**Hovering underwater research vehicle**

**Who and why**
- We run underwater trials for clients who develop cameras, sonar and autonomous control, and we build our own field equipment.
- We need one vehicle that carries their software through a set course: find objects, pick them up, mark a spot, hit a target.

**What it must do**
- Hover, and move or turn in any direction, including pitch and roll. Travel at 0.6 m/s.
- See ahead, and see what it is picking up.
- Pick up and carry plastic pipe pieces of up to 1 kg (weighed in air) and 220 mm across, lying at any angle. Close on them within 1 s.
- Drop two 25 mm steel balls, one at a time.
- Send two light projectiles, one at a time, at a target 1 m ahead.
- Work for 30 minutes per charge, a third of it under way.

**Limits**
- At most 40 kg, for two people to carry.
- At most 1,400 mm long and 700 mm wide, for our van and doorways.
- Depth 10 m, in pools, lakes and now and then the sea; rinsed afterwards.

**Safety and service**
- One control on the outside stops all drives. They also stop within 0.5 s if the computer hangs.
- It floats up when dead.
- Every outside cable connection can be reached at the waterside without tools and without unplugging the propulsion.

**Must take our equipment**
- Battery: 14.8 V, 16 Ah, 74 × 173 × 45 mm
- Computer: 110 × 110 × 72 mm
- Two stereo cameras: 111 × 40 × 31 mm
- Velocity log: 114 mm diameter, 71 mm high
- Five hydrophones, and an Ethernet tether for tests

**Volume and cost**
- One a year.
- Middle price: pay for reliability, not for looks.

**Maker**
- A general workshop for metal, plastics and electronics, with the usual outside foundries, moulders, coaters, gear cutters, spring makers and laminators.

**Design reasoning**

## What the course asks in numbers

I budget 36 kg, so the vehicle weighs 353 N on its lifting points. At 10 m the water presses with 0.1 MPa. At 0.6 m/s, with a frontal area of 0.55 × 0.48 m and a drag coefficient of 1.2, drag is about 180 Pa × 1.2 × 0.264 m² = 57 N. A kilogram of PVC pipe weighs about 2.8 N under water, but it hangs well ahead of the nose, so it upsets the trim. It also takes nearly all of the 2.9 N by which the vehicle floats, so rising when dead counts on the ring letting go.

## Twenty-three fittings in a dry hull

The computer sets the hull's bore. Centred, its corner lies √(55² + 36²) = 65.7 mm from the axis, so a 127 mm bore is too small. I take 6 in cast acrylic tube with a 152.4 mm bore. It is clear, so water inside shows.

One long tube with its fittings in the tail plate is simpler, but it doesn't work. At a pitch of 28 × 32 mm, 23 fittings need 20,600 mm², and the plate has 14,500 mm² inside its 136 mm flange bore. The nose is taken by the camera's window. So two tubes plug onto an aluminium centre section with four flat panels of six holes each. Either tube comes off while the outside leads stay connected.

Each tube joint has two O-rings and a nylon locking cord. A relief valve opens at 0.3 bar, when the cord holds 0.03 MPa × 18,900 mm² = 570 N. Against outside pressure, the long-tube buckling formula gives 0.44 MPa for the 6.35 mm wall.

## A spine that is also ballast

The hull lies on two welded steel tubes, 25.4 × 2 mm. If all 36 kg hung from the hull's saddles, each tube end would carry 88 N at 169 mm from the foot: 15 N m, or 19 MPa. Strength would allow aluminium, but that saves only 1.2 kg in the tubes, and it takes that weight from 102 mm below the hull axis, where it keeps the vehicle upright. Steel needs paint and an anode, and it disturbs a compass, so the attitude unit has gyros and no magnetometer.

The velocity log sits at the stern to balance the gripper. Closed-cell foam on the sides and between the spine tubes makes up the buoyancy.

## Eight thrusters on frames that fold

Two vertical thrusters side by side give roll but no pitch; one behind the other they give pitch but no roll. I use four vertical and four level ones toed at 45°. Each is rated at 50 N, so the level set gives 4 × 50 × 0.707 = 141 N ahead. Two of them run in reverse then, and will give less.

Foam and frame tubes cover the side panels. Frames that unbolt would need tools, and would hang on their motors' leads. Instead each frame hinges on the spine and folds 75° outward once three index plungers are pulled, and the leads follow the hinge lines. The camera and dropper above the nose ride on the starboard frame, so folding it also clears the way for the front tube.

A folding frame must not drop on a hand. Four phenolic leaves per frame act as brakes. Three nested disc springs on each brake pivot press them with 1,980 N at a mean radius of 8.7 mm. With a wet friction of 0.2 they hold 4 × 1,980 × 0.0087 × 0.2 = 14 N m, nearly twice the estimated 7.4 N m that the starboard frame asks. Two springs would hold only 9 N m, and would let that frame drop at a friction below about 0.16.

## Gripping from all sides

A two-jaw claw must meet a pipe crosswise, which is hard while hovering. I use a ring with five latex cords. Turning the ring draws them across the opening round whatever is inside. Open, they leave a way of 2 × (134 − 2.5) = 263 mm.

The ring turns 132° between stops, which takes 0.37 s at 360°/s. The cords ask an estimated 2.8 N m at most. The motor's 0.5 N m through 140:14 teeth, less a tenth, gives 4.5 N m, and the drive is rated at 3 N m. Five acetal rollers carry the ring on the fixed plate. The pinion is polyurethane, to soften the end stops.

The gripper and the down camera above it are both tilted by 15°, so they lie level when the vehicle noses down by that much.

## Balls and projectiles

One servo swings a gate 30° either way under two chambers and frees one ball. Another servo lifts one of two latches, each holding a slider against 28 N of spring. With a friction of 0.3 on both faces of the latch, and its own spring, that asks about 19 N × 9.5 mm = 0.2 N m of a servo rated at 1 N m. The projectiles should leave at about 3.5 m/s.

## Power that fails to off

Eight thrusters at 24 A take 192 A, so the board, fuse and leads are sized for the full 220 A. The drive rail conducts only while the outside magnetic switch's loop is closed and the computer sends its heartbeat; without the heartbeat it is off within 0.2 s. A relay then shorts the gripper motor, which brakes the ring as the cords pull it open. Speed controllers sit on a folded deck that leads their heat into the wet centre section.

## Making one

One vehicle a year pays for no moulds or dies.
- **Plates:** most are laser-cut from 6.35 mm stock, in steel for the spine, and in aluminium for frames, legs and gripper.
- **Pressure parts:** the centre section and flanges are turned from heavy tube, then milled. The windows are routed, because a laser leaves acrylic edges stressed.
- **Brackets:** thruster brackets, camera arm and the bodies of dropper and launcher are printed in PETG. Those on the frame tubes are split, so a broken one comes off a bonded frame.
- **Bought:** thrusters, servos, controllers, connectors, shoulder screws and plungers.

## Building and opening it

The spine is welded on two rods that line up its hinges, then painted. The hull is built and pumped down on the bench, then screwed to the spine. Side frames are bonded while hanging on their own pivots, which sets their spacing. Camera, dropper, launcher and gripper follow, then trimming in a tank.

The battery lies in the aft tube and is lifted out to be charged. Each change therefore breaks a seal and needs a new vacuum check. That is the price of a hull without a separate battery pod, and the buyer has yet to be asked about it.

## Check against the brief

- **Mass, 40 kg:** met, an estimated 35 kg in a budget of 36 kg.
- **Size, 1,400 × 700 mm:** met, about 1,256 × 550 mm; 600 mm wide with the loose ends of the foam's ties.
- **All directions:** met by layout; control to be tested.
- **0.6 m/s:** to be tested; 57 N asked, 141 N nominal.
- **Views ahead and of the pickup:** met by layout. The gripper's rim stands in the forward view from about 16° below level.
- **Pipe, 1 kg and 220 mm:** opening met at 263 mm; grip to be tested. The ring has no position sensor and counts from its open stop.
- **Closing in 1 s:** to be tested; 0.37 s at full speed.
- **Balls:** met with the ring open: 25 mm balls in 28 mm chambers, one freed per swing. They fall through it, so a closed ring or a carried pipe is in their way. If the course asks for a drop while carrying, the dropper must move clear of the ring.
- **Projectiles at 1 m:** to be tested; their stability in water is only calculated.
- **30 minutes:** to be tested. Ten minutes under way at 4 × 390 W × (20/50)^1.5 = 395 W and half an hour of electronics at 95 W take 113 of 237 Wh, and the rest is for hovering and the gripper. The computer's 60 W heats a sealed acrylic tube, and it shuts down at 60 °C; that heat balance is still to be worked out.
- **10 m:** to be tested. The tubes have a margin of four on buckling under the water alone, and of two with a full vacuum inside; seals and servos need a pressure test.
- **Stop:** met by design, 0.2 s for the computer; to be proved on the vehicle. A loaded ring still springs open and lets its load go; an empty one, shut to its stop with the cords 18° past dead centre, stays shut. If the buyer wants a loaded ring to stand still too, it needs a brake that holds without power, and about 0.3 litres more foam to float up with its load.
- **Floats when dead:** to be tested, and tight. I estimate 35 kg against 35.3 litres. At the full 36 kg it needs about 1.1 litres more foam to keep its 0.3 kg of lift, at 0.94 kg per litre. The sea adds 0.9 kg of lift, which needs ballast.
- **Access without tools:** met for the top and side panels. To be tested for the bottom one, which is reached from below through a 77 mm gap between the spine tubes; if fingers can't work there, its leads need in-line plugs outside the spine.
- **Sea water:** to be tested; nose plate, tail plate, camera housing and its lid are bare aluminium, and must be anodised first.
- **Our equipment:** met, all of it has a place: battery, computer and one camera within the 152.4 mm bore, the other camera in a room of 113 × 42 × 32 mm, the log under the spine with 83 mm left to the ground.
- **One a year:** met, no moulds or dies.
- **Cost:** not costed; the parts have to be priced before release.

The brakes' wet friction is the other weak spot. Below about 0.11 the leaves alone no longer hold the starboard frame. The third spring also makes both frames stiffer to fold. At a dry friction of 0.3 each takes 21 N m, raising the starboard one up to 9 more for its weight and end pivots, and 35 kg on feet 76 mm from the middle tips over at 26 N m, so the hull has to be held while a frame is folded. The wet friction has to be measured before anyone reaches under a frame.

design.py (build123d, millimetres) builds the pieces and their assembly, and ends with product, the parts list, where each made piece names the folder of its shop programs. Its other words: bodies: what moves as one, the first standing still; joins: how the copies of a body hold; joints: a tree, each at 0 in the pose drawn; stops: copies that meet at the end of a range; couples: gears, screws, belts and cables; followers: pushed along until they touch; springs: their two ends; cables: drawn only; order: each copy with the way it comes from, and how far; show: about six seconds of the product at work; yearly: how many are made in a year; spec: the ratings, loads, sizes and flows of such a product; drives: what moves each axis; tools: tool points with their payload; balances: it walks, flies, swims or balances. Part 1 of 4:

FILE: design.py
"""Hovering research vehicle: two acrylic tubes on a steel spine, folding side frames, eight thrusters and a ring gripper."""
from math import acos, asin, cos, degrees, pi, radians, sin, tan

from build123d import *


# Places on the vehicle count from the middle of the nose plate's face: x to port, y aft, z up.
AXIS_Z = 275  # hull axis above the feet
LENGTH = 880  # nose plate to tail plate
MIDDLE = LENGTH / 2
TILT = 15  # gripper and down camera lie level when the vehicle noses down by this
PLATE, THIN_PLATE = 6.35, 4.76  # 1/4 and 3/16 in stock
PITCH = {3: 0.5, 4: 0.7, 5: 0.8, 6: 1, 8: 1.25, 10: 1.5}  # ISO 261 coarse
CLEARANCE = {3: 3.4, 4: 4.5, 5: 5.5, 6: 6.6}  # ISO 273 medium
LEAD_IN = 0.8  # chamfer at the mouth of a bore
WASHERS = {3: (3.2, 7, 0.5), 4: (4.3, 9, 0.8), 5: (5.3, 10, 1), 6: (6.4, 12, 1.6)}  # ISO 7089: bore, outside, thickness
SHIM = WASHERS[4][2]  # keeps arches and yoke clear of the port frame as it shuts
SPLIT = 1  # gap that the screws of a split clamp draw shut
PILOT, PILOT_L = 2.3, 9  # for a 2.9 tapping screw
INSERT_D, INSERT_HOLE, KEY_WAY = 4, 7, 8  # seat of an M3 heat-set insert; way for an M3 washer, head and key

# Hull
HULL_D = 178
TUBE_OD, TUBE_ID = 165.1, 152.4  # 6 in cast acrylic tube
TUBE_SEAT, TUBE_SEAT_L, TUBE_LEAD = 155, 27, (1, 3)  # bored 1.3 a side, which cleans up cast tube
MOUTH_D, MOUTH_L = TUBE_SEAT + 2 * TUBE_LEAD[0], 7  # wider than the free O-rings, so that they pass the cord's groove and slot untouched
END_T, RIM_T, CENTRE_L = 8, 9, 200
TUBE_L = MIDDLE - CENTRE_L / 2 - END_T - RIM_T
SPIGOT_D, COLLAR_D, SPIGOT_L, SPIGOT_LEAD = 154.7, 156.7, 25, (0.8, 2.2)  # the collar fills the tube's mouth
GROOVE_D, GROOVE_W, GROOVES = 149.4, 4.8, (12.5, 19)  # squeeze a 3.5 cord by 20%
LOCKING_CORD, LOCKING_Z, LOCKING_W, LOCKING_DEPTH, LOCKING_EDGE = 2, 5, 2.4, 1.05, 0.2  # a nylon cord lies half in collar and half in tube
CORD_ENTRY, CLOCK_AT, CLOCK_NOTCH, CLOCK_THREAD = (22, 3.2), (0, 81.5), (6.4, 2.4), 7.5  # the cord's way in; a screw head clocks each joint
TAIL_PORTS = [(-22, 40), (22, 40)]  # vacuum plug and relief valve, above the battery
CENTRE_BORE, CENTRE_ROOM, CENTRE_LIP, FLANGE_BORE = 124, 138, 18, 136
FACE_CORD, FACE_GROOVE_W, FACE_GROOVE_DEPTH, FACE_SEAL_D = 2.5, 3.2, 1.9, 145
END_BOLT_R, END_BOLTS, END_BOLT_TURN = 81, 8, -12
WINDOW_W, WINDOW_H, WINDOW_R, WINDOW_LAP, WINDOW_GAP = 112, 77, 7, 4, 0.8
SIGHT = (WINDOW_W - 2 * WINDOW_LAP, WINDOW_H - 2 * WINDOW_LAP, WINDOW_R - 1)
WINDOW_T, WINDOW_RIM, WINDOW_PLAY = 12.7, 4.5, 0.5  # a stepped pane, whose boss reaches through the plate
WINDOW_LAND, BOND_LINE = 0.8, 0.6  # the rim bears on a narrow land, which leaves the sealant its thickness
KEEPER_T, KEEPER_D, KEEPER_GROOVE, KEEPER_PLAY = 2, FLANGE_BORE - 0.6, (2.5, 2.5), 0.2  # groove: width, depth
KEEPER_END_PLAY = 0.25  # between a keeper and the groove's flank, so that it slides in behind the bedded pane
POCKET_DEPTH, POCKET_R, POCKET_CORNER, POCKET_LAND = 1.5, 85, 2.5, 5.5
POCKET_CROWN = [(22, 43), (44, 56), (42, 72), (22, 90)]
POCKET_CHEEK = [(61, -42), (90, -30), (90, 30), (61, 42)]
POCKET_CORNERS = [(49, 52), (62, 46), (68, 52), (50, 68)]
POCKET_DIMPLE = [(36, 43), (54, 43), (46, 51)]
FLAT_R, FLAT_L, SEAT_R = 76, 128, 82.95  # panel seats and the two pads that lie on the spine
PORT_W, PORT_L, PORT_R, PORT_LAND = 56, 96, 8, 4.5  # opening under a panel, and from it to its seal
PANEL_W, PANEL_L, PANEL_R = 88, 124, 8
PANEL_SCREWS = [(x, y) for x in (-38.5, 38.5) for y in (-48, 0, 48)]
PORT_ROW, PORT_PITCH = 14, 32
PANEL_PORTS = [(x, y) for x in (-PORT_ROW, PORT_ROW) for y in (-PORT_PITCH, 0, PORT_PITCH)]  # M10 bulkheads
PANEL_THREAD, SADDLE_THREAD, TRAY_THREAD = 11, 10, 9
SADDLE_X, SADDLE_Y = 26, 77
TRAY_BOLT_R, TRAY_BOLT_ANGLES = 67.5, (240, 270, 300)
TRAY_BOLTS = [(TRAY_BOLT_R * cos(radians(a)), TRAY_BOLT_R * sin(radians(a))) for a in TRAY_BOLT_ANGLES]
CONNECTOR_H, CONNECTOR_STUD, CONNECTOR_HOLE = 22, 14, 10.2

# Trays count y from the centre section's end
TRAY_T, TRAY_BEND, TRAY_W, TRAY_Z, TRAY_FLANGE_R = THIN_PLATE, 7.5, 112, -36, 73.5
FRONT_TRAY_L, REAR_TRAY_L = 258, 268
FOOT_T, FOOT_R, FOOT_LEDGE = 4, 74.6, (100, 18, 9)  # printed ends that catch the trays in the tubes, 1.6 clear of the cast bore
FOOT_SCREW_X, FOOT_SCREW_Y = 44, 9
CAMERA, CAMERA_Z, CAMERA_HOLES = (111, 40, 31), -7.5, 75
CAMERA_GLASS, CAMERA_GLASS_Y, LENS_Y, BASELINE = (97, 27), 4.5, 9.5, 75
COMPUTER, COMPUTER_Y, COMPUTER_HOLES = (110, 110, 72), 165, [(x, y) for x in (-45, 45) for y in (-45, 45)]
COMPUTER_WINDOW = 70
SWITCH, SWITCH_Y, SWITCH_HOLES = (90, 56, 20), 66, [(-38, 0), (38, 0)]
DIGITISER, DIGITISER_Y, DIGITISER_HOLES = (64, 50, 16), 100, [(-25, 0), (25, 0)]
MONITOR, MONITOR_AT, PROBE = (18, 22, 6), (44, 25), (10, 8, 3)
PROBE_AT, NOSE_PROBE_AT, SUMP_PROBE_AT = (-17, -65), (0, -70), (0, 43)  # on the trays' flanges, and where water gathers nose down in front tube and centre section
CONVERTER, CONVERTER_AT, CONVERTER_HOLES = (40, 60, 18), [(-22, 70), (22, 70)], [(0, -24), (0, 24)]
BATTERY, BATTERY_Y = (74, 173, 45), 216
CRADLE_T, CRADLE_H, CRADLE_PLAY, CRADLE_EAR = 2.4, 22, 0.5, 14
CRADLE_SCREWS = [(x, y) for x in (-47, 47) for y in (145, 243)]
STRAP_W, STRAP_T, STRAP_Y = 20, 1.5, (168, 222)
BOARD_W, BOARD_L, BOARD_T, BOARD_Y, BOARD_LIFT = 110, 100, 2, 58, 8
BOARD_HOLES = [(x, y) for x in (-50, 50) for y in (-45, 45)]
BOARD_OUTLETS, BOARD_SPARES = [(10 * k, -41) for k in range(-4, 5)], [(-47, 26), (-50, -25)]
FUSE, FUSE_T, FUSE_BODY, FUSE_PITCH = (68, 16), 1, (29, 19, 11), 50.8  # MEGA bolt-down fuse
BOARD_PLUS, BOARD_MINUS = (-37, 41), (37, 41)
FUSE_AT, BOARD_FUSED = [(BOARD_PLUS[0] + reach, BOARD_PLUS[1]) for reach in (FUSE_PITCH / 2, FUSE_PITCH)]
TERMINAL, TERMINAL_THREAD, TERMINAL_PIN, TERMINAL_HOLE, TERMINAL_PITCH = (16, 16, 14), 12, 1.5, 1.45, 2.54  # the pins are square, 1.6 over the corners that bite
TERMINAL_PINS = [(TERMINAL_PITCH * (i - 2.5), TERMINAL_PITCH * (j - 2.5)) for i in range(6) for j in range(6)]
EYE_W, EYE_T, EYE_BARREL, EYE_L, EYE_SPLAY, EYE_HOLE = 17, 3, 12, 36, 25, 8.4
BOARD_STOP, BOARD_DATA, BOARD_MAIN, BOARD_BRAKE = (48, 14), (48, 26), (-48, 14), (50, 4.5)
POWER_SLOT, POWER_SLOT_Y, SIGNAL_SLOT, SIGNAL_SLOT_Y = (26, 14), 116, (54, 12), 29
EDGING_LIP, EDGING_T = 2, 1
DECK_L, ESC, ESC_PITCH, ESC_ROWS = 123, (17, 35, 6), 18.5, (33.5, 72)
ESC_SPOTS = [(ESC_PITCH * (k - 2.5), y) for y, places in zip(ESC_ROWS, (range(6), (0, 5))) for k in places]
CONTROLLER, CONTROLLER_AT = (36, 40, 12), (-8, 75)
RELAY, RELAY_AT, RELAY_HOLES = (34, 20, 16), (-8, 112), [(-13, 0), (13, 0)]
PULSE_BOARD, PULSE_AT, PULSE_HOLES = (22, 46, 9), (24, 76), [(0, -19), (0, 19)]

# Spine
SPINE_D, SPINE_WALL, SPINE_X, SPINE_Z = 25.4, 2, 51, -102
STATIONS = (27, 347, LENGTH - 347, LENGTH - 27)  # truss plates
CROSS_SIDE = (1, -1, 1, -1)  # the side of a truss plate on which its cross plate stands
CROSS_GAP = 1  # the flange of a pivot bush, or a brake leaf
SPINE_START = STATIONS[0] + 2
SPINE_L = LENGTH - 2 * SPINE_START
PLUG_D, PLUG_L, PLUG_VENT = 21, 6, 5
PIVOT, PIVOT_D, PIVOT_BOSS, FOLD = (76, -82), 8, 12, 75
PIVOT_HOLE, BRAKE_HOLE = 8.1, 8.6  # the end pivots set each hinge line; the two between float by 0.3, more than welding moves them
PIVOT_SHOULDER, PIVOT_SCREW, DISC, DISC_RISE = 12, (6, 11, 16, 3), (6.2, 12.5, 0.7), 0.08  # thread, its length, head, its height; each disc spring is set to 660 N
BRAKE_SHOULDER, BRAKE_WASHER, BRAKE_DISCS, LEAF_HOLE, BUSH_L = 16, (8.4, 24, 2), 3, 8.2, 6  # ISO 7093; the mid pivots are brakes
CROSS_EDGE = [(32, -113, 5), (40, -120, 12), (62, -120, 12), (89, -87, 9), (85, -70, 7), (66, -70, 4), (45, -82, 10), (22, -91, 30)]
CROSS_EAR = [(32, -113, 5), (40, -120, 12), (64, -120, 12), (75, -128, 9), (89, -128, 9), (89, -70, 12), (66, -70, 4), (45, -82, 10), (22, -91, 30)]
CROSS_WINDOW = [(34, -95, 1.5), (6, -95, 1), (34, -108, 1.5)]
CROSS_EYE = [(-27, -109, 1), (27, -109, 1), (0, -96.5, 3)]
SADDLE_W, SADDLE_L = 112, 22
LEG_Z, LEG_BOLTS = -122, (140, 200, 280)
LUG_H, LUG_END, LUG_DROP, LUG_SCALLOP = 34, 12, 10, 24
LEG_X = SPINE_X + SPINE_D / 2 + PLATE
BAR, NODE, FOOT_Y = 8, 14, 194
KNEE, CALF, BRACE_TOP, BRACE_FOOT = (194, -180), (226, -158), (113, -147), (113, -205)
SENSOR_W, SENSOR_L, SENSOR_Y = 116, 276, 698  # the heavy log lies at the stern, against the weight of the gripper
LOG_D, LOG_H, LOG_Y, LOG_HOLES = 114, 71, 78, [(x, y) for x in (-25, 25) for y in (-25, 25)]
HYDROPHONES = [(0, -28), (-28, -56), (28, -56), (-28, 0), (28, 0)]
HYDROPHONE_D, HYDROPHONE_H, HYDROPHONE_STUD = 16, 48, 6
SENSOR_WINDOWS = [(76, 18, -123), (76, 34, -82), (76, 36, 28), (76, 30, LOG_Y), (76, 18, 122)]  # width, length, y
ANODE, ANODE_AT = (30, 10), (0, 0)  # guards the steel where threads and pivots break its paint
ATTITUDE, ATTITUDE_Y, ATTITUDE_HOLES = (66, 50, 30), -106, [(-24, 0), (24, 0)]

# Side frames
SIDE_D, SIDE_WALL, SIDE_X, SIDE_Z = 25.4, 1.6, 147, 42.5
SIDE_L = STATIONS[3] - STATIONS[0] + PLATE
SIDE_SEAT = 25.8  # bond line for the tubes
TRUSS_X, TRUSS_SLOPE, TRUSS_RIB, TRUSS_RELIEF = 164, 24, 6.5, 1.5
TRUSS_ARC = HULL_D / 2 + TRUSS_RELIEF
BUFFER_FROM, BUFFER_ARC, BUFFER_LIP = 18, 14, (4, 1)  # rubber that a shut frame leans on; it gives until the plungers drop in
TRUSS_TOP = [(TRUSS_X, 57.5, 18), (28, 102, 5), (28, 60, 0), (64, -50, 0)]
TRUSS_WINDOWS = [[(129, 61.5), (64, 82.5), (70, 20), (97, 16), (129, 36)], [(130, -37), (96, -11.5), (82, -46), (103, -76), (130, -63.5)]]
TRUSS_EYE = [(157, 24, 4), (140, 25, 8), (104, 0, 5), (140, -25, 8), (157, -24, 4)]
YOKE_BOLTS, ARCH_BOLTS, LOCK = [(66, 76), (125, 56), (100, 18)], [(66, 76), (54, 82)], (38, 91)
BOSS_R, BUSH_D = 7, 10
LOCK_D, LOCK_TRAVEL, LOCK_HOLE, LOCK_THREAD, LOCK_PITCH, LOCK_L, LOCK_GAP = 4, 4, 4.3, 8, 1, 15, 0.3  # M8 x 1 index plungers
STOP_REACH, STOP_POST, STOP_BUFFER = 32, (8, 10, 6, 6, 13, 3), (15, 7.9, 5)  # a folded frame lies on two shoulder screws in polyurethane sleeves
HOOP_R = 91  # underside of yoke and arches
ARCH_EDGE = [(62, 58, 0), (78, 68, 5), (76, 85, 10), (36, 104, 60)]
YOKE_T, YOKE_SPLIT = 12.7, 49
YOKE_EDGE = [(80, 11, 0), (106, 11, 6), (130, 35, 8), (130, 66, 5), (102, 79, 14), (87, 103, 20), (62, 113, 30)]
YOKE_WINDOW = [(116, 60, 3), (124, 38, 3), (101, 26, 3), (93, 46, 30), (78, 70, 3)]
BRACKET_IN, BRACKET_OUT, BRACKET_H, BRACKET_L, BRACKET_R, BRACKET_WEB, BRACKET_CAP_L = 16, 25, 124, 34, 7, 8, 30
CORNER_Y, CORNER_BOLT, TOE = 31, 19, 45
CORNER_EXIT = (207, 0)  # middle of a level thruster's outlet
WING_H, WING_RIB, WING_END = 42, 6, 16
LIFT_Y, LIFT_Z, LIFT_WINDOW = 140, 8, 46
FOAM, FOAM_Z, FOAM_R, FOAM_EDGE, TIE_Y = (366, 126, 72), -14, 20, 12, (-107, 88)
FOAM_Y = {-1: 502, 1: 462}  # the port float is slid forward until the vehicle lies level
KEEL, KEEL_Y, KEEL_TIE_Y = (230, 76, 58), 219, (124, 299)  # foam between the spine tubes trims the bow, and brings the displacement just over the mass
TRIM = (115, 48, 38)  # trim floats, each with its place along a side tube and its angle round it
TRIM_AT = {1: [("Tan", 657, SIDE_Z, 90), ("Black", 222, -SIDE_Z, 28)], -1: [("Orange", 222, -SIDE_Z, 28)]}
TIE_W, TIE_T, TIE_HEAD = 4.8, 1.3, (8, 5, 8)
TETHER, TETHER_Y, TETHER_ANGLE = 8, 268, 45  # where it is tied to the upper starboard tube
SHACKLE_WIRE, SHACKLE_R, SHACKLE_L, SHACKLE_AT, SHACKLE_LEAN = 7, 12.5, 58, {1: (120, 25, -73.5), -1: (-108, 25, -79)}, 45
SHORT_SHACKLE_L, SHORT_SHACKLES = 24, {1: (110, 75), 3: (95, 80)}  # on the top ribs of these truss plates

# Thruster, counted from the middle of its mounting pad toward the intake
PAD_R, PAD_HOLES, EXIT_Z = 52, [(a, b) for a in (-9.5, 9.5) for b in (-9.5, 9.5)], -33  # four M3 on a 19 mm square
DUCT = [(43, EXIT_Z, 0.8), (46, EXIT_Z, 0.8), (49.5, 2, 80), (48.5, 14, 1.2), (45, 14, 2), (39.3, 4, 14), (39.3, -10, 80)]
HUB_R, PROPELLER_R, SHAFT_D, THRUSTER_GLAND = 20, 38, 5, 27
NOSE_Z, PROPELLER_TURN = 59, -35
NOSE = [(0, NOSE_Z, 0), (HUB_R, 47, 24), (HUB_R, 31.5, 0), (HUB_R - 0.6, 31, 0), (HUB_R, 30.5, 0), (HUB_R, 14, 0), (5.5, 14, 0), (5.5, -11, 0), (3.5, -11, 0), (3.5, 14, 0), (5.2, 14, 0), (5.2, 24, 0), (0, 24, 0)]
TAIL = [(0, -60, 0), (HUB_R, -38, 40), (HUB_R, -20, 0), (0, -20, 0)]
ARM = [(19, 15), (19, 28), (44, 12), (44, 5)]
VANE = [(19, -21), (43.5, -22), (43.5, -31), (19, -31)]
BLADE = [(18, 26, 48), (28, 24, 32), (39, 17, 23)]  # radius, chord, angle
ARM_PADS = [Plane(Rot(0, 0, 90 * k) * Plane.YZ.offset(PAD_R - 2).location) for k in (1, 2, 3)]
ARM_SCREW, CONE_SCREWS, CONE_WELL, THRUSTER_SCREW = (0, 9), [(0, -14), (0, 14)], 15, (5, 1)

# Gripper, counted from the middle of its plate's top face
GRIPPER_AT = (0, -147, -155)
TRACK_R, RING_R, RING_RIM, SPOKE_W = 157, 194, 7, 7
POST_R, CORDS, GUSSET = 187, 5, 8  # gusset: degrees to each side of a post
TAB_END, TAB_R, SOLID_ARC = 258, 8, 25
MODULE, RING_TEETH, PINION_TEETH, SHIFT, BACKLASH = 2.5, 140, 14, 0.3, 0.2
PINION_Y = MODULE * (RING_TEETH + PINION_TEETH) / 2
GEAR_Z, GEAR_BORE_R, LOBE_R = -12.2, 155, 9
RING_TURN = 90 - 20 * 360 / RING_TEETH
ROLLER_D, ROLLER_WAIST, ROLLER_BORE, ROLLER_TOP, ROLLER_FOOT, ROLLER_PLAY = 26, 20, 8.4, 5.5, -12, 0.3
ROLLER_R = TRACK_R - ROLLER_WAIST / 2 - 0.05
SPACER_R, SPACER_D, SPACER_L, SPACER_ANGLES = 150, 8, 5, (12, 24, 48, 60)  # degrees past each roller
INNER_GUARD, OUTER_GUARD, GUARD_T, GUARD_Z = (143, 157), (179, 194), 2, -35
POST_D, POST_FLARE, NUT_M5 = 9, 13, 4.7
POST_L = -GUARD_Z - PLATE - NUT_M5
POST_GROOVE = 2
CORD_D, CORD_Z, CORD_SPACER, CORD_TAIL = 5, GUARD_Z + POST_GROOVE + 2.5, 48, [(0, 0, 0), (-14, -5, 0), (-30, -22, 14)]
PEG_R, PEG_D, PEG_L, PEG_ANGLES, DOG_ANGLE = 166, 8, 5, (-160, -20), -180
CAGE_H, CAGE_T, CAGE_LEG, CAGE_LEGS = 45, 5, 10, [(x, y) for x in (-28, 28) for y in (-12, 24)]
MOTOR_D, MOTOR_HOLES, MOTOR_HUB_D, MOTOR_HUB_HOLES = 40, [(-9.5, 0), (9.5, 0)], 20, [(-6, 0), (6, 0)]
MOTOR_GLAND = (0, 10)
PINION_Z, PINION_T, PINION_BORE = -10.5, 10, 5
BLOCK, BLOCK_Y, BLOCK_DOWN, BLOCK_SIDE, BLOCK_THREAD = (20, 62, 14), 225, 10, 22, 11.5
SWITCH_AT, SWITCH_TURN, SWITCH_D, SWITCH_HOLDER, SWITCH_FEET = (-58, 172, 38), -45, 36, (22, 12), 6

# Down camera housing, counted from the middle of its window seat, and the arm that carries it
HOUSING_AT = (0, -35, 92)
HOUSING, HOUSING_R, HOUSING_LID, HOUSING_WINDOW = (132, 61, 32), 12, 16, 5
HOUSING_ROOM, HOUSING_ROOM_R, HOUSING_LAND = (113, 42), 5.5, 2.25
HOUSING_CORD, HOUSING_GROOVE_W, HOUSING_GROOVE_DEPTH, HOUSING_THREAD = 1.5, 2, 1.15, 10
HOUSING_INNER = [(x, y) for x in (-22, 22) for y in (-27, 27)]
HOUSING_OUTER = [(x, y) for x in (-62.5, 62.5) for y in (-14, 14)]
HOUSING_PORT, TEST_PORT, GLAND_THREAD = (-49, 9), (52, 0), 8
JACK_Y, PLUG_POCKET, PLUG_POCKET_X, LEAD_POCKET, LEAD_POCKET_X, POCKET_END = 5, (38, 18, 12.5), -9, (42, 10, 8), -34, 4  # for an angled RJ45 plug and its pairs
WINDOW_WASHER = (3.2, 9, 0.8)  # ISO 7093; at 0.25 N m it presses 8 MPa on the acrylic
ARM_W, ARM_TOP, ARM_NOSE, ARM_FOOT, ARM_GRIP, ARM_BOLTS = 64, 156, -77, 12, 10, [(-15, 102), (15, 102)]

# Dropper, counted from its servo's axis and the floor of the gate's recess
DROPPER_AT = (0, -88, 112)
BOX_W, BOX_FRONT, BOX_BACK, BOX_TOP, BOX_FLOOR = 68, -52, -17, 86, 5
CHAMBER_D, CHAMBERS, MARKER_D = 28, [(-16.5, -34.5), (16.5, -34.5)], 25  # steel balls for markers
SIGHT_X, SIGHT_W, SIGHT_Z = 24, 6.5, (10, 62)
CHEST_W, CHEST_BACK, CHEST_TOP, PILLAR = 84, 23, 26, (-34, -22, 9, 77)
PILLAR_RIB, PILLAR_RIB_AT, PILLAR_STEP = (12, 18, 5), (-35, -1), (8, 84)
EAR_IN, EAR_OUT, EAR_Y, EAR_BACK, EAR_R, EAR_SCREW_Y = 41.5, 51, (-14, 8), 26, 2, (-9, 3)  # the camera arm's ears reach round the rib
LIP_R, LIP_T, LIP_SCREWS, DROPPER_BOLTS = 64, 2.5, [(-14, -57.5), (14, -57.5)], [(-24, 16.5), (24, 16.5)]
BASE_FLOOR, RECESS_R, RECESS_BACK = 6, 49, 12
GATE_R, GATE_HALF, GATE_HUB, GATE_T, GATE_Z, GATE_SWING = 47, 32, 11, 3, 4.3, 30
LID_PIVOT, LID_BOSS, LID_BOSS_Z, LID_T, LID_SWING = (0, -53), 6, 68, 4.4, 241
LID_SHOULDER, LID_THREAD, LID_CORD = 6, 7, 2  # an O-ring under the screw's head keeps the lid where it is turned
LID_NOTCH, LID_NOTCH_Y = (2, 12, 2), -31
LID_HANDLE, HANDLE_T = [(34, BOX_TOP + LID_T), (34, 57), (76, 38, 2), (86, 41, 1), (46, 60), (46, BOX_TOP + LID_T, 2)], 12

# Waterproof servo, standard case
SERVO_L, SERVO_W, SERVO_AXIS, SERVO_UP, SERVO_DOWN, SERVO_EARS, SERVO_EAR_T = 40.4, 20, 10.1, 10, 26.7, 54.5, 2.5
SERVO_MID = SERVO_AXIS - SERVO_L / 2
SERVO_HOLES = [(SERVO_MID + x, y) for x in (-24.75, 24.75) for y in (-5, 5)]
HORN_D, HORN_Z, HORN_HOLES, SERVO_LEAD = 20, 16, [(-7, 0), (7, 0)], (-20, 0, -SERVO_DOWN - 6)

# Launcher, counted from between its muzzles
LAUNCHER_Y, LAUNCHER_SEAT, LAUNCHER_SLOPE = 24, (-17, 27), 18  # the seat counts from the upper side tube, along the slope
LAUNCHER_W, LAUNCHER_H, LAUNCHER_L, LAUNCHER_CHAMFER, BARREL_X = 52, 26, 255, 5, 13
BARREL_D, BARREL_L, CHANNEL, RELIEF = 16.6, 70, 17.2, (185, 245, 6)
VENT, BREECH_PORT = (25, 162), 10  # slots beside and under each barrel let water follow the torpedo, which leaves at about 3.5 m/s
COCKING_Y, COCKING_D, COCKING_L, COCKING_OUT = 8, 4, 28, 15  # a coiled spring pin ISO 8751, in a hole of its nominal size, cocks the slider
MAGNET, MAGNET_SEAT, TAIL_MAGNET, TAIL_MAGNET_SEAT = (6, 3), 5.9, (4, 2), 3.9  # magnets in slider and tail keep a loaded torpedo with 4 N
MUZZLE_NOTCH, MUZZLE_D = 5, 17
SLIDER, SLIDER_L, STROKE, NOTCH, RAMP = 16.4, 25, 80, (4, 4), (7.5, 4.3)
SPRING_D, SPRING_WIRE, SPRING_FREE, SPRING_COILS = 15, 1.2, 178, 24
SPRING_L = LAUNCHER_L - BARREL_L - STROKE - SLIDER_L
LATCH_Y, LATCH_T, LATCH_X, LATCH_W, LATCH_TOWER = 160, 3.04, 14, 7.6, 26.5
LATCH_FOOT, SPRING_WAY = 4.8, 9.2  # the pin takes the slider by its corner, and clears the spring
LEVER_Z, LEVER_REACH, LEVER_R, LEVER_SWING = 37, 9.5, 4, 35
LATCH_HOOK, LATCH_TOP, LATCH_EYE, LATCH_EYE_D = 5, 48, (29, 44.5), 2.5
LATCH_SPRING_D, LATCH_SPRING_WIRE, LATCH_SPRING_L, LATCH_SPRING_FREE, LATCH_SPRING_COILS = 5, 0.5, 22, 19, 21
WALL_T, WALL_H, CAP_T, CAP_SCREWS = 7, 50, 3, [(0, -10), (0, 10)]
TORPEDO_D, TORPEDO_L, TORPEDO_NOSE, BULB_L, BULB_TAPER, BOOM_D = 16, 145, 20, 32, 30, 7
FIN_T, FIN_TIP, FIN_ROOT, FIN_TWIST = 2, 10, 20, 5
MOUNT_T, MOUNT_WALL, MOUNT_Y, MOUNT_HALF, MOUNT_BOLTS, MOUNT_LIP = 12, 5, (50, 220), 23, [(-18, 0), (18, 0)], 3


def outline(corners):
    """A flat face through corners (x, y) or (x, y, radius)."""
    with BuildSketch() as face:
        Polygon(*[corner[:2] for corner in corners], align=None)
        for x, y, *radius in corners:
            if any(radius):
                fillet(face.vertices().sort_by_distance((x, y, 0))[0], radius[0])
    return face.sketch


def flipped(corners):
    return [(-x, *rest) for x, *rest in reversed(corners)]


def both_sides(corners):
    return corners + flipped(corners)


def polar(radius, angle):
    return (radius * cos(radians(angle)), radius * sin(radians(angle)))


def turned(corners):
    """Revolves (radius, z) corners about z."""
    revolve(Plane.XZ * outline(corners), Axis.Z)


def holes(spots, diameter, on=Plane.XY, depth=None):
    """Right through, or to a depth below the plane."""
    with Locations(on), Locations(*spots):
        if depth:
            Cylinder(diameter / 2, depth, align=(Align.CENTER, Align.CENTER, Align.MAX), mode=Mode.SUBTRACT)
        else:
            Hole(diameter / 2)


def lead_ins(spots, diameter, *faces, size=LEAD_IN):
    """Chamfers the mouths of bores."""
    with Locations(*faces), Locations(*spots):
        Cone(diameter / 2, diameter / 2 + size, size, align=(Align.CENTER, Align.CENTER, Align.MAX), mode=Mode.SUBTRACT)


def both_faces(low, high):
    """For features that are symmetric about the x axis."""
    return Plane.XY.offset(high), Plane(origin=(0, 0, low), x_dir=(1, 0, 0), z_dir=(0, 0, -1))


def tapped(spots, size, depth, on):
    """Blind threads; the tap drill runs on for four pitches."""
    holes(spots, size, on, depth)
    holes(spots, size - PITCH[size], on, depth + 4 * PITCH[size])


def slab(width, length, radius, z0, z1, at=(0, 0), mode=Mode.ADD):
    with BuildSketch(Plane.XY.offset(z0)) as face, Locations(at):
        RectangleRounded(width, length, radius) if radius else Rectangle(width, length)
    extrude(face.sketch, z1 - z0, mode=mode)


def seal_groove(width, length, radius, groove):
    """The groove of a face seal, about a rounded rectangle."""
    with BuildSketch() as face:
        RectangleRounded(width + groove, length + groove, radius + groove / 2)
        RectangleRounded(width - groove, length - groove, radius - groove / 2, mode=Mode.SUBTRACT)
    return face.sketch


def annulus(inner, outer):
    with BuildSketch() as face:
        Circle(outer)
        Circle(inner, mode=Mode.SUBTRACT)
    return face.sketch


def bars(pairs, width):
    """Truss bars with round ends, between pairs of points."""
    with BuildSketch() as face:
        for a, b in pairs:
            SlotCenterPoint(((a[0] + b[0]) / 2, (a[1] + b[1]) / 2), b, width)
    return face.sketch


def on_gripper(y, z):
    """Where a point of the tilted gripper lies on the vehicle."""
    point = (Pos(GRIPPER_AT) * Rot(-TILT, 0, 0) * Pos(0, y, z)).position
    return (point.Y, point.Z)


# ---------------------------------------------------------------- hull

PANEL_SEAL = (PORT_W + 2 * PORT_LAND, PORT_L + 2 * PORT_LAND, PORT_R + PORT_LAND)
PANEL_SEATS = [Plane(origin=(*polar(FLAT_R, a), 0), x_dir=(*polar(1, a + 90), 0), z_dir=(*polar(1, a), 0)) for a in (90, 180, 270, 0)]
SPINE_SEAT = Plane(origin=(0, -SEAT_R, 0), x_dir=(1, 0, 0), z_dir=(0, -1, 0))
SADDLE_BOLTS = [(x, y) for x in (-SADDLE_X, SADDLE_X) for y in (-SADDLE_Y, SADDLE_Y)]
LOCKING_ENDS = (LOCKING_Z - LOCKING_W / 2, LOCKING_Z + LOCKING_W / 2)
TUBE_MOUTH = [((MOUTH_D + TUBE_LEAD[0]) / 2, 0), (MOUTH_D / 2, TUBE_LEAD[1] / 2), (MOUTH_D / 2, MOUTH_L), (TUBE_SEAT / 2, MOUTH_L + TUBE_LEAD[1]),
              (TUBE_SEAT / 2, TUBE_SEAT_L), (TUBE_ID / 2, TUBE_SEAT_L + TUBE_LEAD[1])]
GROOVE_FLANK = [(0, LOCKING_W / 2 + LOCKING_EDGE), (LOCKING_EDGE, LOCKING_W / 2), (LOCKING_DEPTH, LOCKING_W / 2)]
TUBE_GROOVE = [(MOUTH_D / 2 + depth, LOCKING_Z + side * reach) for side in (-1, 1) for depth, reach in GROOVE_FLANK[::-side]]
SPIGOT = [(COLLAR_D / 2, 0), (COLLAR_D / 2, MOUTH_L), (SPIGOT_D / 2, MOUTH_L + SPIGOT_LEAD[1]), (SPIGOT_D / 2, SPIGOT_L - SPIGOT_LEAD[1]), (SPIGOT_D / 2 - SPIGOT_LEAD[0], SPIGOT_L)]
SPIGOT_GROOVES = [(LOCKING_Z, LOCKING_W, COLLAR_D - 2 * LOCKING_DEPTH, COLLAR_D), *[(middle, GROOVE_W, GROOVE_D, SPIGOT_D) for middle in GROOVES]]  # middle, width, root, outside
DECK_BOLTS = [(x, -y) for x, y in TRAY_BOLTS]
END_SCREWS = [polar(END_BOLT_R, END_BOLT_TURN + 360 / END_BOLTS * k) for k in range(END_BOLTS)]


def spigot(shoulder):
    """The edge of a spigot that takes a hull tube: a collar grooved for the locking cord, grooves for two O-rings, and a lead-in."""
    edge = list(SPIGOT)
    for middle, width, root, outside in SPIGOT_GROOVES:
        low, high = middle - width / 2, middle + width / 2
        edge += [(outside / 2, low), (root / 2, low), (root / 2, high), (outside / 2, high)]
    return [(r, shoulder + z) for r, z in sorted(edge, key=lambda corner: corner[1])]


def end_face(way, reach):
    return Plane(origin=(0, 0, way * reach), x_dir=(way, 0, 0), z_dir=(0, 0, way))


def make_centre_section():
    end = CENTRE_L / 2 + SPIGOT_L
    half = [(HULL_D / 2, CENTRE_L / 2), *spigot(CENTRE_L / 2), (CENTRE_BORE / 2, end), (CENTRE_BORE / 2, end - CENTRE_LIP), (CENTRE_ROOM / 2, end - CENTRE_LIP)]
    with BuildPart() as section:
        turned(half + [(r, -z) for r, z in reversed(half)])
        for seat in PANEL_SEATS:
            with BuildSketch(seat):
                Rectangle(HULL_D, FLAT_L)
            extrude(amount=HULL_D / 2 - FLAT_R + 1, mode=Mode.SUBTRACT)
            with BuildSketch(seat):
                RectangleRounded(PORT_W, PORT_L, PORT_R)
            extrude(amount=-FLAT_R / 2, mode=Mode.SUBTRACT)
            extrude(seat * seal_groove(*PANEL_SEAL, FACE_GROOVE_W), -FACE_GROOVE_DEPTH, mode=Mode.SUBTRACT)
            tapped(PANEL_SCREWS, 4, PANEL_THREAD, seat)
        with BuildSketch(SPINE_SEAT):
            Rectangle(HULL_D, CENTRE_L)
        extrude(amount=HULL_D / 2 - SEAT_R + 1, mode=Mode.SUBTRACT)
        tapped(SADDLE_BOLTS, 6, SADDLE_THREAD, SPINE_SEAT)
        for way in (1, -1):
            tapped(TRAY_BOLTS, 4, TRAY_THREAD, end_face(way, end))
            tapped([CLOCK_AT], 3, CLOCK_THREAD, end_face(way, CENTRE_L / 2))
        tapped(DECK_BOLTS, 4, TRAY_THREAD, end_face(-1, end))
    return section.part


def make_cable_panel():
    with BuildPart() as panel:
        slab(PANEL_W, PANEL_L, PANEL_R, 0, PLATE)
        holes(PANEL_SCREWS, CLEARANCE[4])
        holes(PANEL_PORTS, CONNECTOR_HOLE)
    return panel.part


def make_hull_tube():
    end = [(TUBE_OD / 2, 0), *TUBE_MOUTH[:2], *TUBE_GROOVE, *TUBE_MOUTH[2:]]
    with BuildPart() as tube:
        turned(end + [(r, TUBE_L - z) for r, z in reversed(end)])
        with BuildSketch(Plane.YZ), Locations((0, LOCKING_Z), (0, TUBE_L - LOCKING_Z)):
            SlotOverall(*CORD_ENTRY)
        extrude(amount=-TUBE_OD, mode=Mode.SUBTRACT)
        with BuildSketch(Plane.XZ), Locations((0, 0), (0, TUBE_L)):
            RectangleRounded(CLOCK_NOTCH[0], 2 * CLOCK_NOTCH[1], CORD_ENTRY[1] / 2)
        extrude(amount=-TUBE_OD, mode=Mode.SUBTRACT)
    return tube.part


def make_end_flange():
    with BuildPart() as flange:
        turned([(FLANGE_BORE / 2, 0), (HULL_D / 2, 0), (HULL_D / 2, RIM_T), *spigot(RIM_T), (FLANGE_BORE / 2, RIM_T + SPIGOT_L)])
        extrude(annulus((FACE_SEAL_D - FACE_GROOVE_W) / 2, (FACE_SEAL_D + FACE_GROOVE_W) / 2), FACE_GROOVE_DEPTH, mode=Mode.SUBTRACT)
        holes(flipped(END_SCREWS), 4)
        holes([CLOCK_AT], 3)
    return flange.part


def nose_pockets():
    """Shallow pockets round the window, with a land left under each screw."""
    with BuildSketch() as pockets:
        for corners in (both_sides(POCKET_CROWN), POCKET_CHEEK, POCKET_CORNERS, flipped(POCKET_CORNERS), POCKET_DIMPLE, flipped(POCKET_DIMPLE)):
            add(outline(corners))
            add(outline(corners), rotation=180)
        Circle(POCKET_R, mode=Mode.INTERSECT)
        with Locations(*END_SCREWS):
            Circle(POCKET_LAND, mode=Mode.SUBTRACT)
        offset(amount=-POCKET_CORNER)
        offset(amount=POCKET_CORNER)
    return pockets.sketch


def inset(width, length, radius, by):
    return (width - 2 * by, length - 2 * by, radius - by)


SEALANT_W = WINDOW_LAP - WINDOW_LAND
PANE, SEALANT_WAY = (inset(WINDOW_W, WINDOW_H, WINDOW_R, by) for by in (WINDOW_GAP, SEALANT_W / 2))
PANE_BOSS, PANE_NECK = (inset(*SIGHT, WINDOW_PLAY + by) for by in (0, KEEPER_GROOVE[1]))


def make_nose_plate():
    with BuildPart() as plate:
        Cylinder(HULL_D / 2, END_T, align=(Align.CENTER, Align.CENTER, Align.MAX))
        extrude(nose_pockets(), -POCKET_DEPTH, mode=Mode.SUBTRACT)
        slab(WINDOW_W, WINDOW_H, WINDOW_R, -WINDOW_RIM, 0, mode=Mode.SUBTRACT)
        extrude(Plane.XY.offset(-WINDOW_RIM) * seal_groove(*SEALANT_WAY, SEALANT_W), -BOND_LINE, mode=Mode.SUBTRACT)
        slab(*SIGHT, -END_T, 0, mode=Mode.SUBTRACT)
        holes(END_SCREWS, CLEARANCE[4])
    return plate.part


def make_nose_window():
    flank = -END_T - KEEPER_T - KEEPER_END_PLAY
    with BuildPart() as window:  # the water presses it onto its land
        slab(*PANE, -WINDOW_RIM, 0)
        slab(*PANE_BOSS, flank + KEEPER_GROOVE[0], -WINDOW_RIM)
        slab(*PANE_NECK, flank, flank + KEEPER_GROOVE[0])
        slab(*PANE_BOSS, -WINDOW_T, flank)
    return window.part


def make_window_keeper():
    """Two slide into the pane's groove behind the plate, and the flange's bore shuts them in. They take the 215 N of 0.3 bar inside."""
    with BuildPart() as keeper:
        with BuildSketch():
            Circle(KEEPER_D / 2)
            RectangleRounded(*inset(*PANE_NECK, -KEEPER_PLAY), mode=Mode.SUBTRACT)
            with Locations((0, KEEPER_PLAY)):
                Rectangle(KEEPER_D, KEEPER_D, align=(Align.CENTER, Align.MIN), mode=Mode.INTERSECT)
        extrude(amount=-KEEPER_T)
    return keeper.part


def make_window_sealant():
    with BuildPart() as bead:  # under the pane's rim and round its edge
        extrude(seal_groove(*SEALANT_WAY, SEALANT_W), -WINDOW_RIM - BOND_LINE)
        slab(*PANE, -WINDOW_RIM, 0, mode=Mode.SUBTRACT)
    return bead.part


def make_tail_plate():
    with BuildPart() as plate:
        Cylinder(HULL_D / 2, END_T, align=(Align.CENTER, Align.CENTER, Align.MAX))
        holes(END_SCREWS, CLEARANCE[4])
        holes(TAIL_PORTS, CONNECTOR_HOLE)
    return plate.part


# ---------------------------------------------------------------- trays

def shifted(spots, y, x=0):
    return [(a + x, b + y) for a, b in spots]


def foot_screws(length):
    return [(x, length - FOOT_SCREW_Y) for x in (-FOOT_SCREW_X, FOOT_SCREW_X)]


FRONT_TRAY_HOLES = shifted(COMPUTER_HOLES, COMPUTER_Y) + shifted(SWITCH_HOLES, SWITCH_Y) + shifted(DIGITISER_HOLES, DIGITISER_Y) + foot_screws(FRONT_TRAY_L)
REAR_TRAY_HOLES = [spot for at in CONVERTER_AT for spot in shifted(CONVERTER_HOLES, at[1], at[0])] + foot_screws(REAR_TRAY_L)
REAR_TRAY_TAPS = shifted(BOARD_HOLES, BOARD_Y) + CRADLE_SCREWS
POWER_SLOTS = [(x, POWER_SLOT_Y) for x, _ in CONVERTER_AT]
DECK_HOLES = shifted(PULSE_HOLES, PULSE_AT[1], PULSE_AT[0]) + shifted(RELAY_HOLES, RELAY_AT[1], RELAY_AT[0])
STRAP_SLOT = (5, STRAP_W + 2)
STRAP_SLOTS = [(side * (BATTERY[0] / 2 + STRAP_T - 0.5), y) for side in (-1, 1) for y in STRAP_Y]
TRAY_FOLD_Z = TRAY_Z - TRAY_T - TRAY_BEND
TRAY_FLANGE = both_sides([(TRAY_W / 2, TRAY_FOLD_Z), (TRAY_W / 2 - 2, TRAY_FOLD_Z - 2), (37, -64), (12, -TRAY_FLANGE_R)])


def tray(length):
    """A shelf with one end folded down to screw to the centre section."""
    reach = TRAY_T + TRAY_BEND
    with BuildPart() as shelf:
        slab(TRAY_W, length - reach, 0, TRAY_Z - TRAY_T, TRAY_Z, at=(0, (length + reach) / 2))
        with BuildSketch(Plane.YZ), Locations((reach, TRAY_FOLD_Z)):
            Circle(reach)
            Circle(TRAY_BEND, mode=Mode.SUBTRACT)
            Rectangle(reach, reach, align=(Align.MAX, Align.MIN), mode=Mode.INTERSECT)
        extrude(amount=TRAY_W / 2, both=True)
        extrude(Plane.XZ * outline(TRAY_FLANGE), -TRAY_T)
        holes(TRAY_BOLTS, CLEARANCE[4], Plane.XZ)
    return shelf.part


def make_computer_tray():
    with BuildPart() as shelf:
        add(tray(FRONT_TRAY_L))
        holes(FRONT_TRAY_HOLES, CLEARANCE[3])
        slab(*SIGNAL_SLOT, 4, TRAY_Z - TRAY_T, TRAY_Z, at=(0, SIGNAL_SLOT_Y), mode=Mode.SUBTRACT)
        slab(COMPUTER_WINDOW, COMPUTER_WINDOW, 8, TRAY_Z - TRAY_T, TRAY_Z, at=(0, COMPUTER_Y), mode=Mode.SUBTRACT)
    return shelf.part


def make_power_tray():
    with BuildPart() as shelf:
        add(tray(REAR_TRAY_L))
        holes(REAR_TRAY_HOLES, CLEARANCE[3])
        holes(REAR_TRAY_TAPS, 3)
        for spot in POWER_SLOTS:
            slab(*POWER_SLOT, 4, TRAY_Z - TRAY_T, TRAY_Z, at=spot, mode=Mode.SUBTRACT)
        for spot in STRAP_SLOTS:
            slab(*STRAP_SLOT, 1.5, TRAY_Z - TRAY_T, TRAY_Z, at=spot, mode=Mode.SUBTRACT)
    return shelf.part


FOOT_SEAT = Plane(origin=(0, TRAY_Z - TRAY_T, 0), x_dir=(1, 0, 0), z_dir=(0, 1, 0))
FOOT_INSERTS = [(x, -FOOT_T - FOOT_SCREW_Y) for x in (-FOOT_SCREW_X, FOOT_SCREW_X)]
FOOT_WINDOWS = [[(-18, -67, 2), (18, -67, 2), (0, -51, 2)], [(8, -52, 1), (42, -52, 1), (26, -64, 2)]]


def tray_foot(top):
    """A chamfered segment that the tube slides over, with a ledge under the tray's end."""
    width, reach, height = FOOT_LEDGE
    with BuildPart() as foot:
        turned([(0, 0), (FOOT_R - FOOT_T / 2, 0), (FOOT_R, FOOT_T / 2), (FOOT_R, FOOT_T), (0, FOOT_T)])
        slab(2 * FOOT_R, 2 * FOOT_R, 0, 0, FOOT_T, at=(0, top + FOOT_R), mode=Mode.SUBTRACT)
        for corners in (*FOOT_WINDOWS, flipped(FOOT_WINDOWS[1])):
            extrude(outline(corners), FOOT_T, both=True, mode=Mode.SUBTRACT)
        slab(width, height, 0, FOOT_T, FOOT_T + reach, at=(0, TRAY_Z - TRAY_T - height / 2))
        holes(FOOT_INSERTS, INSERT_D, FOOT_SEAT, INSERT_HOLE)
    return foot.part


def make_tray_foot():
    return tray_foot(TRAY_Z)


def make_camera_holder():
    with BuildPart() as holder:
        add(tray_foot(TRAY_Z))
        extrude(outline(both_sides([(60, TRAY_Z - 1), (46, CAMERA_Z + 12, 6)])), FOOT_T)
        slab(40, 22, 4, 0, FOOT_T, at=(0, CAMERA_Z - 5), mode=Mode.SUBTRACT)  # way for the camera's lead
        holes([(x, CAMERA_Z) for x in (-CAMERA_HOLES / 2, CAMERA_HOLES / 2)], CLEARANCE[4])
    return holder.part


def make_controller_deck():
    with BuildPart() as deck:  # hangs upside down and leads the controllers' heat into the wet centre section: 32 W at full thrust, 1.3 K/W
        add(tray(DECK_L))
        holes(DECK_HOLES, CLEARANCE[3])
    return deck.part


def make_battery_cradle():
    width, length = BATTERY[0] + 2 * CRADLE_PLAY, BATTERY[1] + 2 * CRADLE_PLAY
    (ear_x, fore), (_, aft) = CRADLE_SCREWS[-2:]
    with BuildPart() as cradle:  # smooth all round the pack, and open at its flanks for the straps
        slab(width + 2 * CRADLE_T, length + 2 * CRADLE_T, CRADLE_T, 0, CRADLE_H, at=(0, BATTERY_Y))
        slab(width, length, 0, CRADLE_T, CRADLE_H, at=(0, BATTERY_Y), mode=Mode.SUBTRACT)
        for side in (-1, 1):
            slab(CRADLE_EAR, aft - fore - CRADLE_EAR, 0, 0, CRADLE_H, at=(side * (BATTERY[0] + CRADLE_EAR) / 2, (fore + aft) / 2), mode=Mode.SUBTRACT)
        for y in (fore, aft):
            slab(2 * ear_x + CRADLE_EAR, CRADLE_EAR, 3, 0, CRADLE_T, at=(0, y))
        holes(CRADLE_SCREWS, CLEARANCE[3])
    return cradle.part


def make_power_board():
    with BuildPart() as board:
        slab(BOARD_W, BOARD_L, 0, 0, BOARD_T)
        holes(BOARD_HOLES, 3.2)
        holes([(x + a, y + b) for x, y in (BOARD_PLUS, BOARD_FUSED, BOARD_MINUS) for a, b in TERMINAL_PINS], TERMINAL_HOLE)
    return board.part


# ---------------------------------------------------------------- spine and legs

SPINE_TUBES = [(-SPINE_X, SPINE_Z), (SPINE_X, SPINE_Z)]
PIVOTS = both_sides([PIVOT])
FOLDED_EDGE = TRUSS_SLOPE - FOLD
FOLD_STOP = tuple(p + a + b for p, a, b in zip(PIVOT, polar(STOP_REACH, FOLDED_EDGE), polar(PIVOT_BOSS + STOP_BUFFER[0] / 2, FOLDED_EDGE - 90)))
LEAF_TAIL = Vector(FOLD_STOP) - Vector(PIVOT)
STRUT_ENDS = [on_gripper(BLOCK_Y + way * BLOCK_SIDE, BLOCK[2] / 2) for way in (-1, 1)]
LEG_TOPS = [(y, LEG_Z) for y in LEG_BOLTS]
LEG_FOOT = (FOOT_Y, NODE - AXIS_Z)
SENSOR_BOLTS = shifted(LOG_HOLES, LOG_Y) + shifted(ATTITUDE_HOLES, ATTITUDE_Y)


def make_spine_tube():
    with BuildPart() as tube:
        extrude(annulus(SPINE_D / 2 - SPINE_WALL, SPINE_D / 2), SPINE_L)
    return tube.part


def make_spine_plug():
    with BuildPart() as plug:
        turned([(PLUG_VENT / 2, 0), (PLUG_D / 2, 0), (PLUG_D / 2, PLUG_L - 1), (PLUG_D / 2 - 1, PLUG_L), (PLUG_VENT / 2, PLUG_L)])
    return plug.part

def cross_plate(edge, pivot_hole):
    with BuildPart() as plate:
        with BuildSketch():
            add(outline(both_sides(edge)))
            for corners in (CROSS_WINDOW, flipped(CROSS_WINDOW), CROSS_EYE):
                add(outline(corners), mode=Mode.SUBTRACT)
        extrude(amount=PLATE / 2, both=True)
        holes(SPINE_TUBES, SPINE_D + 0.3)
        holes(PIVOTS, pivot_hole)
    return plate.part


def make_end_cross_plate():
    return cross_plate(CROSS_EDGE, PIVOT_HOLE)


def make_mid_cross_plate():
    with BuildPart() as plate:
        add(cross_plate(CROSS_EAR, BRAKE_HOLE))
        holes(both_sides([FOLD_STOP]), 6)
    return plate.part


def make_brake_leaf():
    """A friction washer that the stop post keeps from turning; one lies on each face of a mid truss plate."""
    post, end = (LEAF_TAIL.length, 0), STOP_BUFFER[0] / 2
    taper = degrees(acos((PIVOT_BOSS - end) / post[0]))
    flank = [polar(PIVOT_BOSS, taper), *shifted([polar(end, taper)], 0, post[0])]
    with BuildPart() as leaf:
        with BuildSketch():
            add(outline([(x, -y) for x, y in flank] + flank[::-1]))
            Circle(PIVOT_BOSS)
            with Locations(post):
                Circle(end)
        extrude(amount=CROSS_GAP)
        holes([(0, 0)], BRAKE_HOLE)
        holes([post], LEAF_HOLE)
    return leaf.part


def make_saddle():
    with BuildPart() as saddle:
        slab(SADDLE_W, SADDLE_L, 3, 0, PLATE)
        holes(both_sides([(SADDLE_X, 0)]), CLEARANCE[6])
    return saddle.part


def make_leg_lug():
    with BuildPart() as lug:
        span = LEG_BOLTS[-1] - LEG_BOLTS[0]
        slab(span + 2 * LUG_END, LUG_H, 6, -PLATE / 2, PLATE / 2, at=(LEG_BOLTS[0] + span / 2, LEG_Z - LUG_DROP + LUG_H / 2))
        for fore, aft in zip(LEG_BOLTS, LEG_BOLTS[1:]):
            slab(aft - fore - 2 * LUG_END, 2 * LUG_SCALLOP, 8, -PLATE / 2, PLATE / 2, at=((fore + aft) / 2, LEG_Z - LUG_DROP), mode=Mode.SUBTRACT)
        holes(LEG_TOPS, 5)
    return lug.part


def make_sensor_plate():
    with BuildPart() as plate:  # carries the attitude unit, the hydrophones and the velocity log
        slab(SENSOR_W, SENSOR_L, 8, 0, PLATE)
        for width, length, y in SENSOR_WINDOWS:
            slab(width, length, 8, 0, PLATE, at=(0, y), mode=Mode.SUBTRACT)
        holes(SENSOR_BOLTS, CLEARANCE[5])
        holes(HYDROPHONES + [ANODE_AT], 6)
    return plate.part


def leg(members, eyes):
    with BuildPart() as truss:
        with BuildSketch():
            add(bars(members + [(KNEE, LEG_FOOT), (CALF, LEG_FOOT)], BAR))
            with Locations(*eyes):
                Circle(NODE / 2)
            with Locations(LEG_FOOT):
                RectangleRounded(NODE, 2 * NODE, 2)
        extrude(amount=PLATE / 2, both=True)
        holes(eyes, CLEARANCE[5])
    return truss.part


def make_gripper_strut():
    """The front leg, and the truss that holds the gripper out ahead of it."""
    fore, middle, aft = LEG_TOPS
    members = [(fore, aft), (fore, STRUT_ENDS[0]), STRUT_ENDS, (STRUT_ENDS[1], KNEE), (KNEE, BRACE_TOP), (BRACE_TOP, BRACE_FOOT),
               (middle, KNEE), (aft, KNEE)]
    return leg(members, LEG_TOPS + STRUT_ENDS)


def make_rear_leg():
    fore, middle, aft = LEG_TOPS
    return leg([(fore, aft), (fore, KNEE), (middle, KNEE), (aft, KNEE)], LEG_TOPS)


# ---------------------------------------------------------------- side frames

SIDE_SEATS = [(SIDE_X, -SIDE_Z), (SIDE_X, SIDE_Z)]
SIDE_BOLTS = [CORNER_Y + CORNER_BOLT, LIFT_Y, LENGTH - LIFT_Y, LENGTH - CORNER_Y - CORNER_BOLT]
LIFT_X = SIDE_X + BRACKET_OUT + PAD_R
CORNER_AT = tuple(a + b for a, b in zip(CORNER_EXIT, polar(-EXIT_Z, TOE)))
CORNER_PAD = tuple(a + b - c for a, b, c in zip(CORNER_AT, polar(PAD_R, TOE + 90), (SIDE_X, CORNER_Y)))


def make_truss_plate():
    heel_x = PIVOT[0] - PIVOT_BOSS
    sole = lambda x: PIVOT[1] - PIVOT_BOSS / cos(radians(TRUSS_SLOPE)) + (x - PIVOT[0]) * tan(radians(TRUSS_SLOPE))
    with BuildSketch() as windows:
        for corners in TRUSS_WINDOWS:
            add(outline(corners))
        Circle(TRUSS_ARC + TRUSS_RIB, mode=Mode.SUBTRACT)
        with Locations(*YOKE_BOLTS):
            Circle(BOSS_R, mode=Mode.SUBTRACT)
        offset(amount=-2.5)
        offset(amount=2.5)
    with BuildPart() as plate:
        with BuildSketch():
            add(outline(TRUSS_TOP + [(heel_x, sole(heel_x), PIVOT_BOSS), (TRUSS_X, sole(TRUSS_X), 16)]))
            Circle(TRUSS_ARC, mode=Mode.SUBTRACT)
            add(windows.sketch, mode=Mode.SUBTRACT)
            add(outline(TRUSS_EYE), mode=Mode.SUBTRACT)
        extrude(amount=PLATE / 2, both=True)
        holes(SIDE_SEATS, SIDE_SEAT)
        holes([PIVOT], BUSH_D)
        holes([LOCK], LOCK_HOLE)
        for face, way in zip(both_faces(-PLATE / 2, PLATE / 2), (1, -1)):
            for (x, y), diameter in ((PIVOT, BUSH_D), (LOCK, LOCK_HOLE)):
                lead_ins([(x, way * y)], diameter, face, size=LEAD_IN / 2)
        holes(YOKE_BOLTS + ARCH_BOLTS[1:], CLEARANCE[4])
    return plate.part


def make_side_tube():
    with BuildPart() as tube:  # open at both ends, to flood and drain
        extrude(annulus(SIDE_D / 2 - SIDE_WALL, SIDE_D / 2), SIDE_L / 2, both=True)
        holes([(0, y - MIDDLE) for y in SIDE_BOLTS], CLEARANCE[4], Plane.YZ)
    return tube.part


def make_arch():
    with BuildPart() as arch:
        with BuildSketch():
            add(outline(both_sides(ARCH_EDGE)))
            Circle(HOOP_R, mode=Mode.SUBTRACT)
        extrude(amount=PLATE)
        holes(flipped(ARCH_BOLTS), CLEARANCE[4])
        holes([LOCK], LOCK_THREAD)
    return arch.part


def yoke(left, right):
    """The hoop behind the nose's truss plates, between two values of x."""
    with BuildPart() as hoop:
        with BuildSketch():
            add(outline(both_sides(YOKE_EDGE)))
            Circle(HOOP_R, mode=Mode.SUBTRACT)
            for corners in (YOKE_WINDOW, flipped(YOKE_WINDOW)):
                add(outline(corners), mode=Mode.SUBTRACT)
            with Locations((left, 0)):
                Rectangle(right - left, 2 * HULL_D, align=(Align.MIN, Align.CENTER), mode=Mode.INTERSECT)
        extrude(amount=-YOKE_T)
        holes(both_sides(YOKE_BOLTS), CLEARANCE[4])
    return hoop.part


def make_camera_yoke():
    with BuildPart() as hoop:  # it parts behind the camera housing, so that the frames fold
        add(yoke(-SIDE_X, YOKE_SPLIT - 1))
        holes(ARM_BOLTS, CLEARANCE[4])
    return hoop.part


def make_yoke_cheek():
    return yoke(YOKE_SPLIT + 1, SIDE_X)


def bracket_bar(bolt):
    """The bar that lies against both side tubes from outboard and is bolted through them."""
    with BuildPart() as bar:
        extrude(outline([(SPLIT / 2, -BRACKET_H / 2), (BRACKET_OUT, -BRACKET_H / 2, BRACKET_R), (BRACKET_OUT, BRACKET_H / 2, BRACKET_R), (SPLIT / 2, BRACKET_H / 2)]), BRACKET_L)
        holes([(0, -SIDE_Z), (0, SIDE_Z)], SIDE_D)
        holes([(-SIDE_Z, bolt), (SIDE_Z, bolt)], CLEARANCE[4], Plane.YZ)
    return bar.part


def make_bracket_cap():
    half = BRACKET_H / 2 - SIDE_Z
    with BuildPart() as cap:  # lets a broken bracket come off the bonded frame
        extrude(outline([(-SPLIT / 2, -half), (-SPLIT / 2, half), (-BRACKET_IN, half, BRACKET_R), (-BRACKET_IN, -half, BRACKET_R)]), BRACKET_CAP_L / 2, both=True)
        holes([(0, 0)], SIDE_D)
        holes([(0, 0)], CLEARANCE[4], Plane.YZ)
    return cap.part


def make_corner_bracket():
    pad = Plane(origin=(CORNER_PAD[0], 0, CORNER_PAD[1]), x_dir=(0, 1, 0), z_dir=(sin(radians(TOE)), 0, -cos(radians(TOE))))
    along = lambda reach, back: tuple(p + a + b for p, a, b in zip(CORNER_PAD, polar(reach, TOE), polar(back, TOE + 90)))
    root = -2 * WING_END - 2
    with BuildPart() as bracket:
        add(bracket_bar(CORNER_BOLT))
        extrude(Plane.XZ * outline([along(root, 0), along(WING_END, 0), along(WING_END, BRACKET_WEB), along(root, BRACKET_WEB)]), WING_H / 2, both=True)
        for y in (WING_RIB - WING_H / 2, WING_H / 2):
            extrude(Plane.XZ.offset(-y) * outline([along(root, 1), along(WING_END, 1), along(WING_END, BRACKET_WEB), (BRACKET_OUT - 5, BRACKET_L)]), WING_RIB)
        holes(PAD_HOLES, CLEARANCE[3], pad, BRACKET_WEB)
        holes(PAD_HOLES, KEY_WAY, pad.offset(-BRACKET_WEB), 2 * BRACKET_L)
        slab(BRACKET_IN + BRACKET_OUT, LIFT_WINDOW, 4, 0, BRACKET_L, at=((BRACKET_OUT - BRACKET_IN) / 2 - BRACKET_WEB - 1, 0), mode=Mode.SUBTRACT)
    return bracket.part


def make_lift_bracket():
    with BuildPart() as bracket:
        add(bracket_bar(BRACKET_L / 2))
        slab(BRACKET_IN + BRACKET_OUT, LIFT_WINDOW, 2, 0, BRACKET_L, at=((BRACKET_OUT - BRACKET_IN) / 2 - BRACKET_WEB, 0), mode=Mode.SUBTRACT)
        holes([(LIFT_Z + a, BRACKET_L / 2 + b) for a, b in PAD_HOLES], CLEARANCE[3], Plane.YZ)
    return bracket.part


def foam_block(length, height, thick):
    with BuildPart() as block:
        slab(length, height, FOAM_R, 0, thick)
        fillet(block.edges().group_by(Axis.Z)[0] + block.edges().group_by(Axis.Z)[-1], FOAM_EDGE)
    return block.part


def make_float():
    return foam_block(*FOAM)


def make_keel_float():
    return foam_block(*KEEL)


def make_trim_float():
    return foam_block(*TRIM)


# ---------------------------------------------------------------- gripper

POSTS = [polar(POST_R, -90 + 360 / CORDS * k) for k in range(CORDS)]
PEGS = [polar(PEG_R, a) for a in PEG_ANGLES]
ROLLERS = [polar(ROLLER_R, 360 / CORDS * k) for k in range(CORDS)]
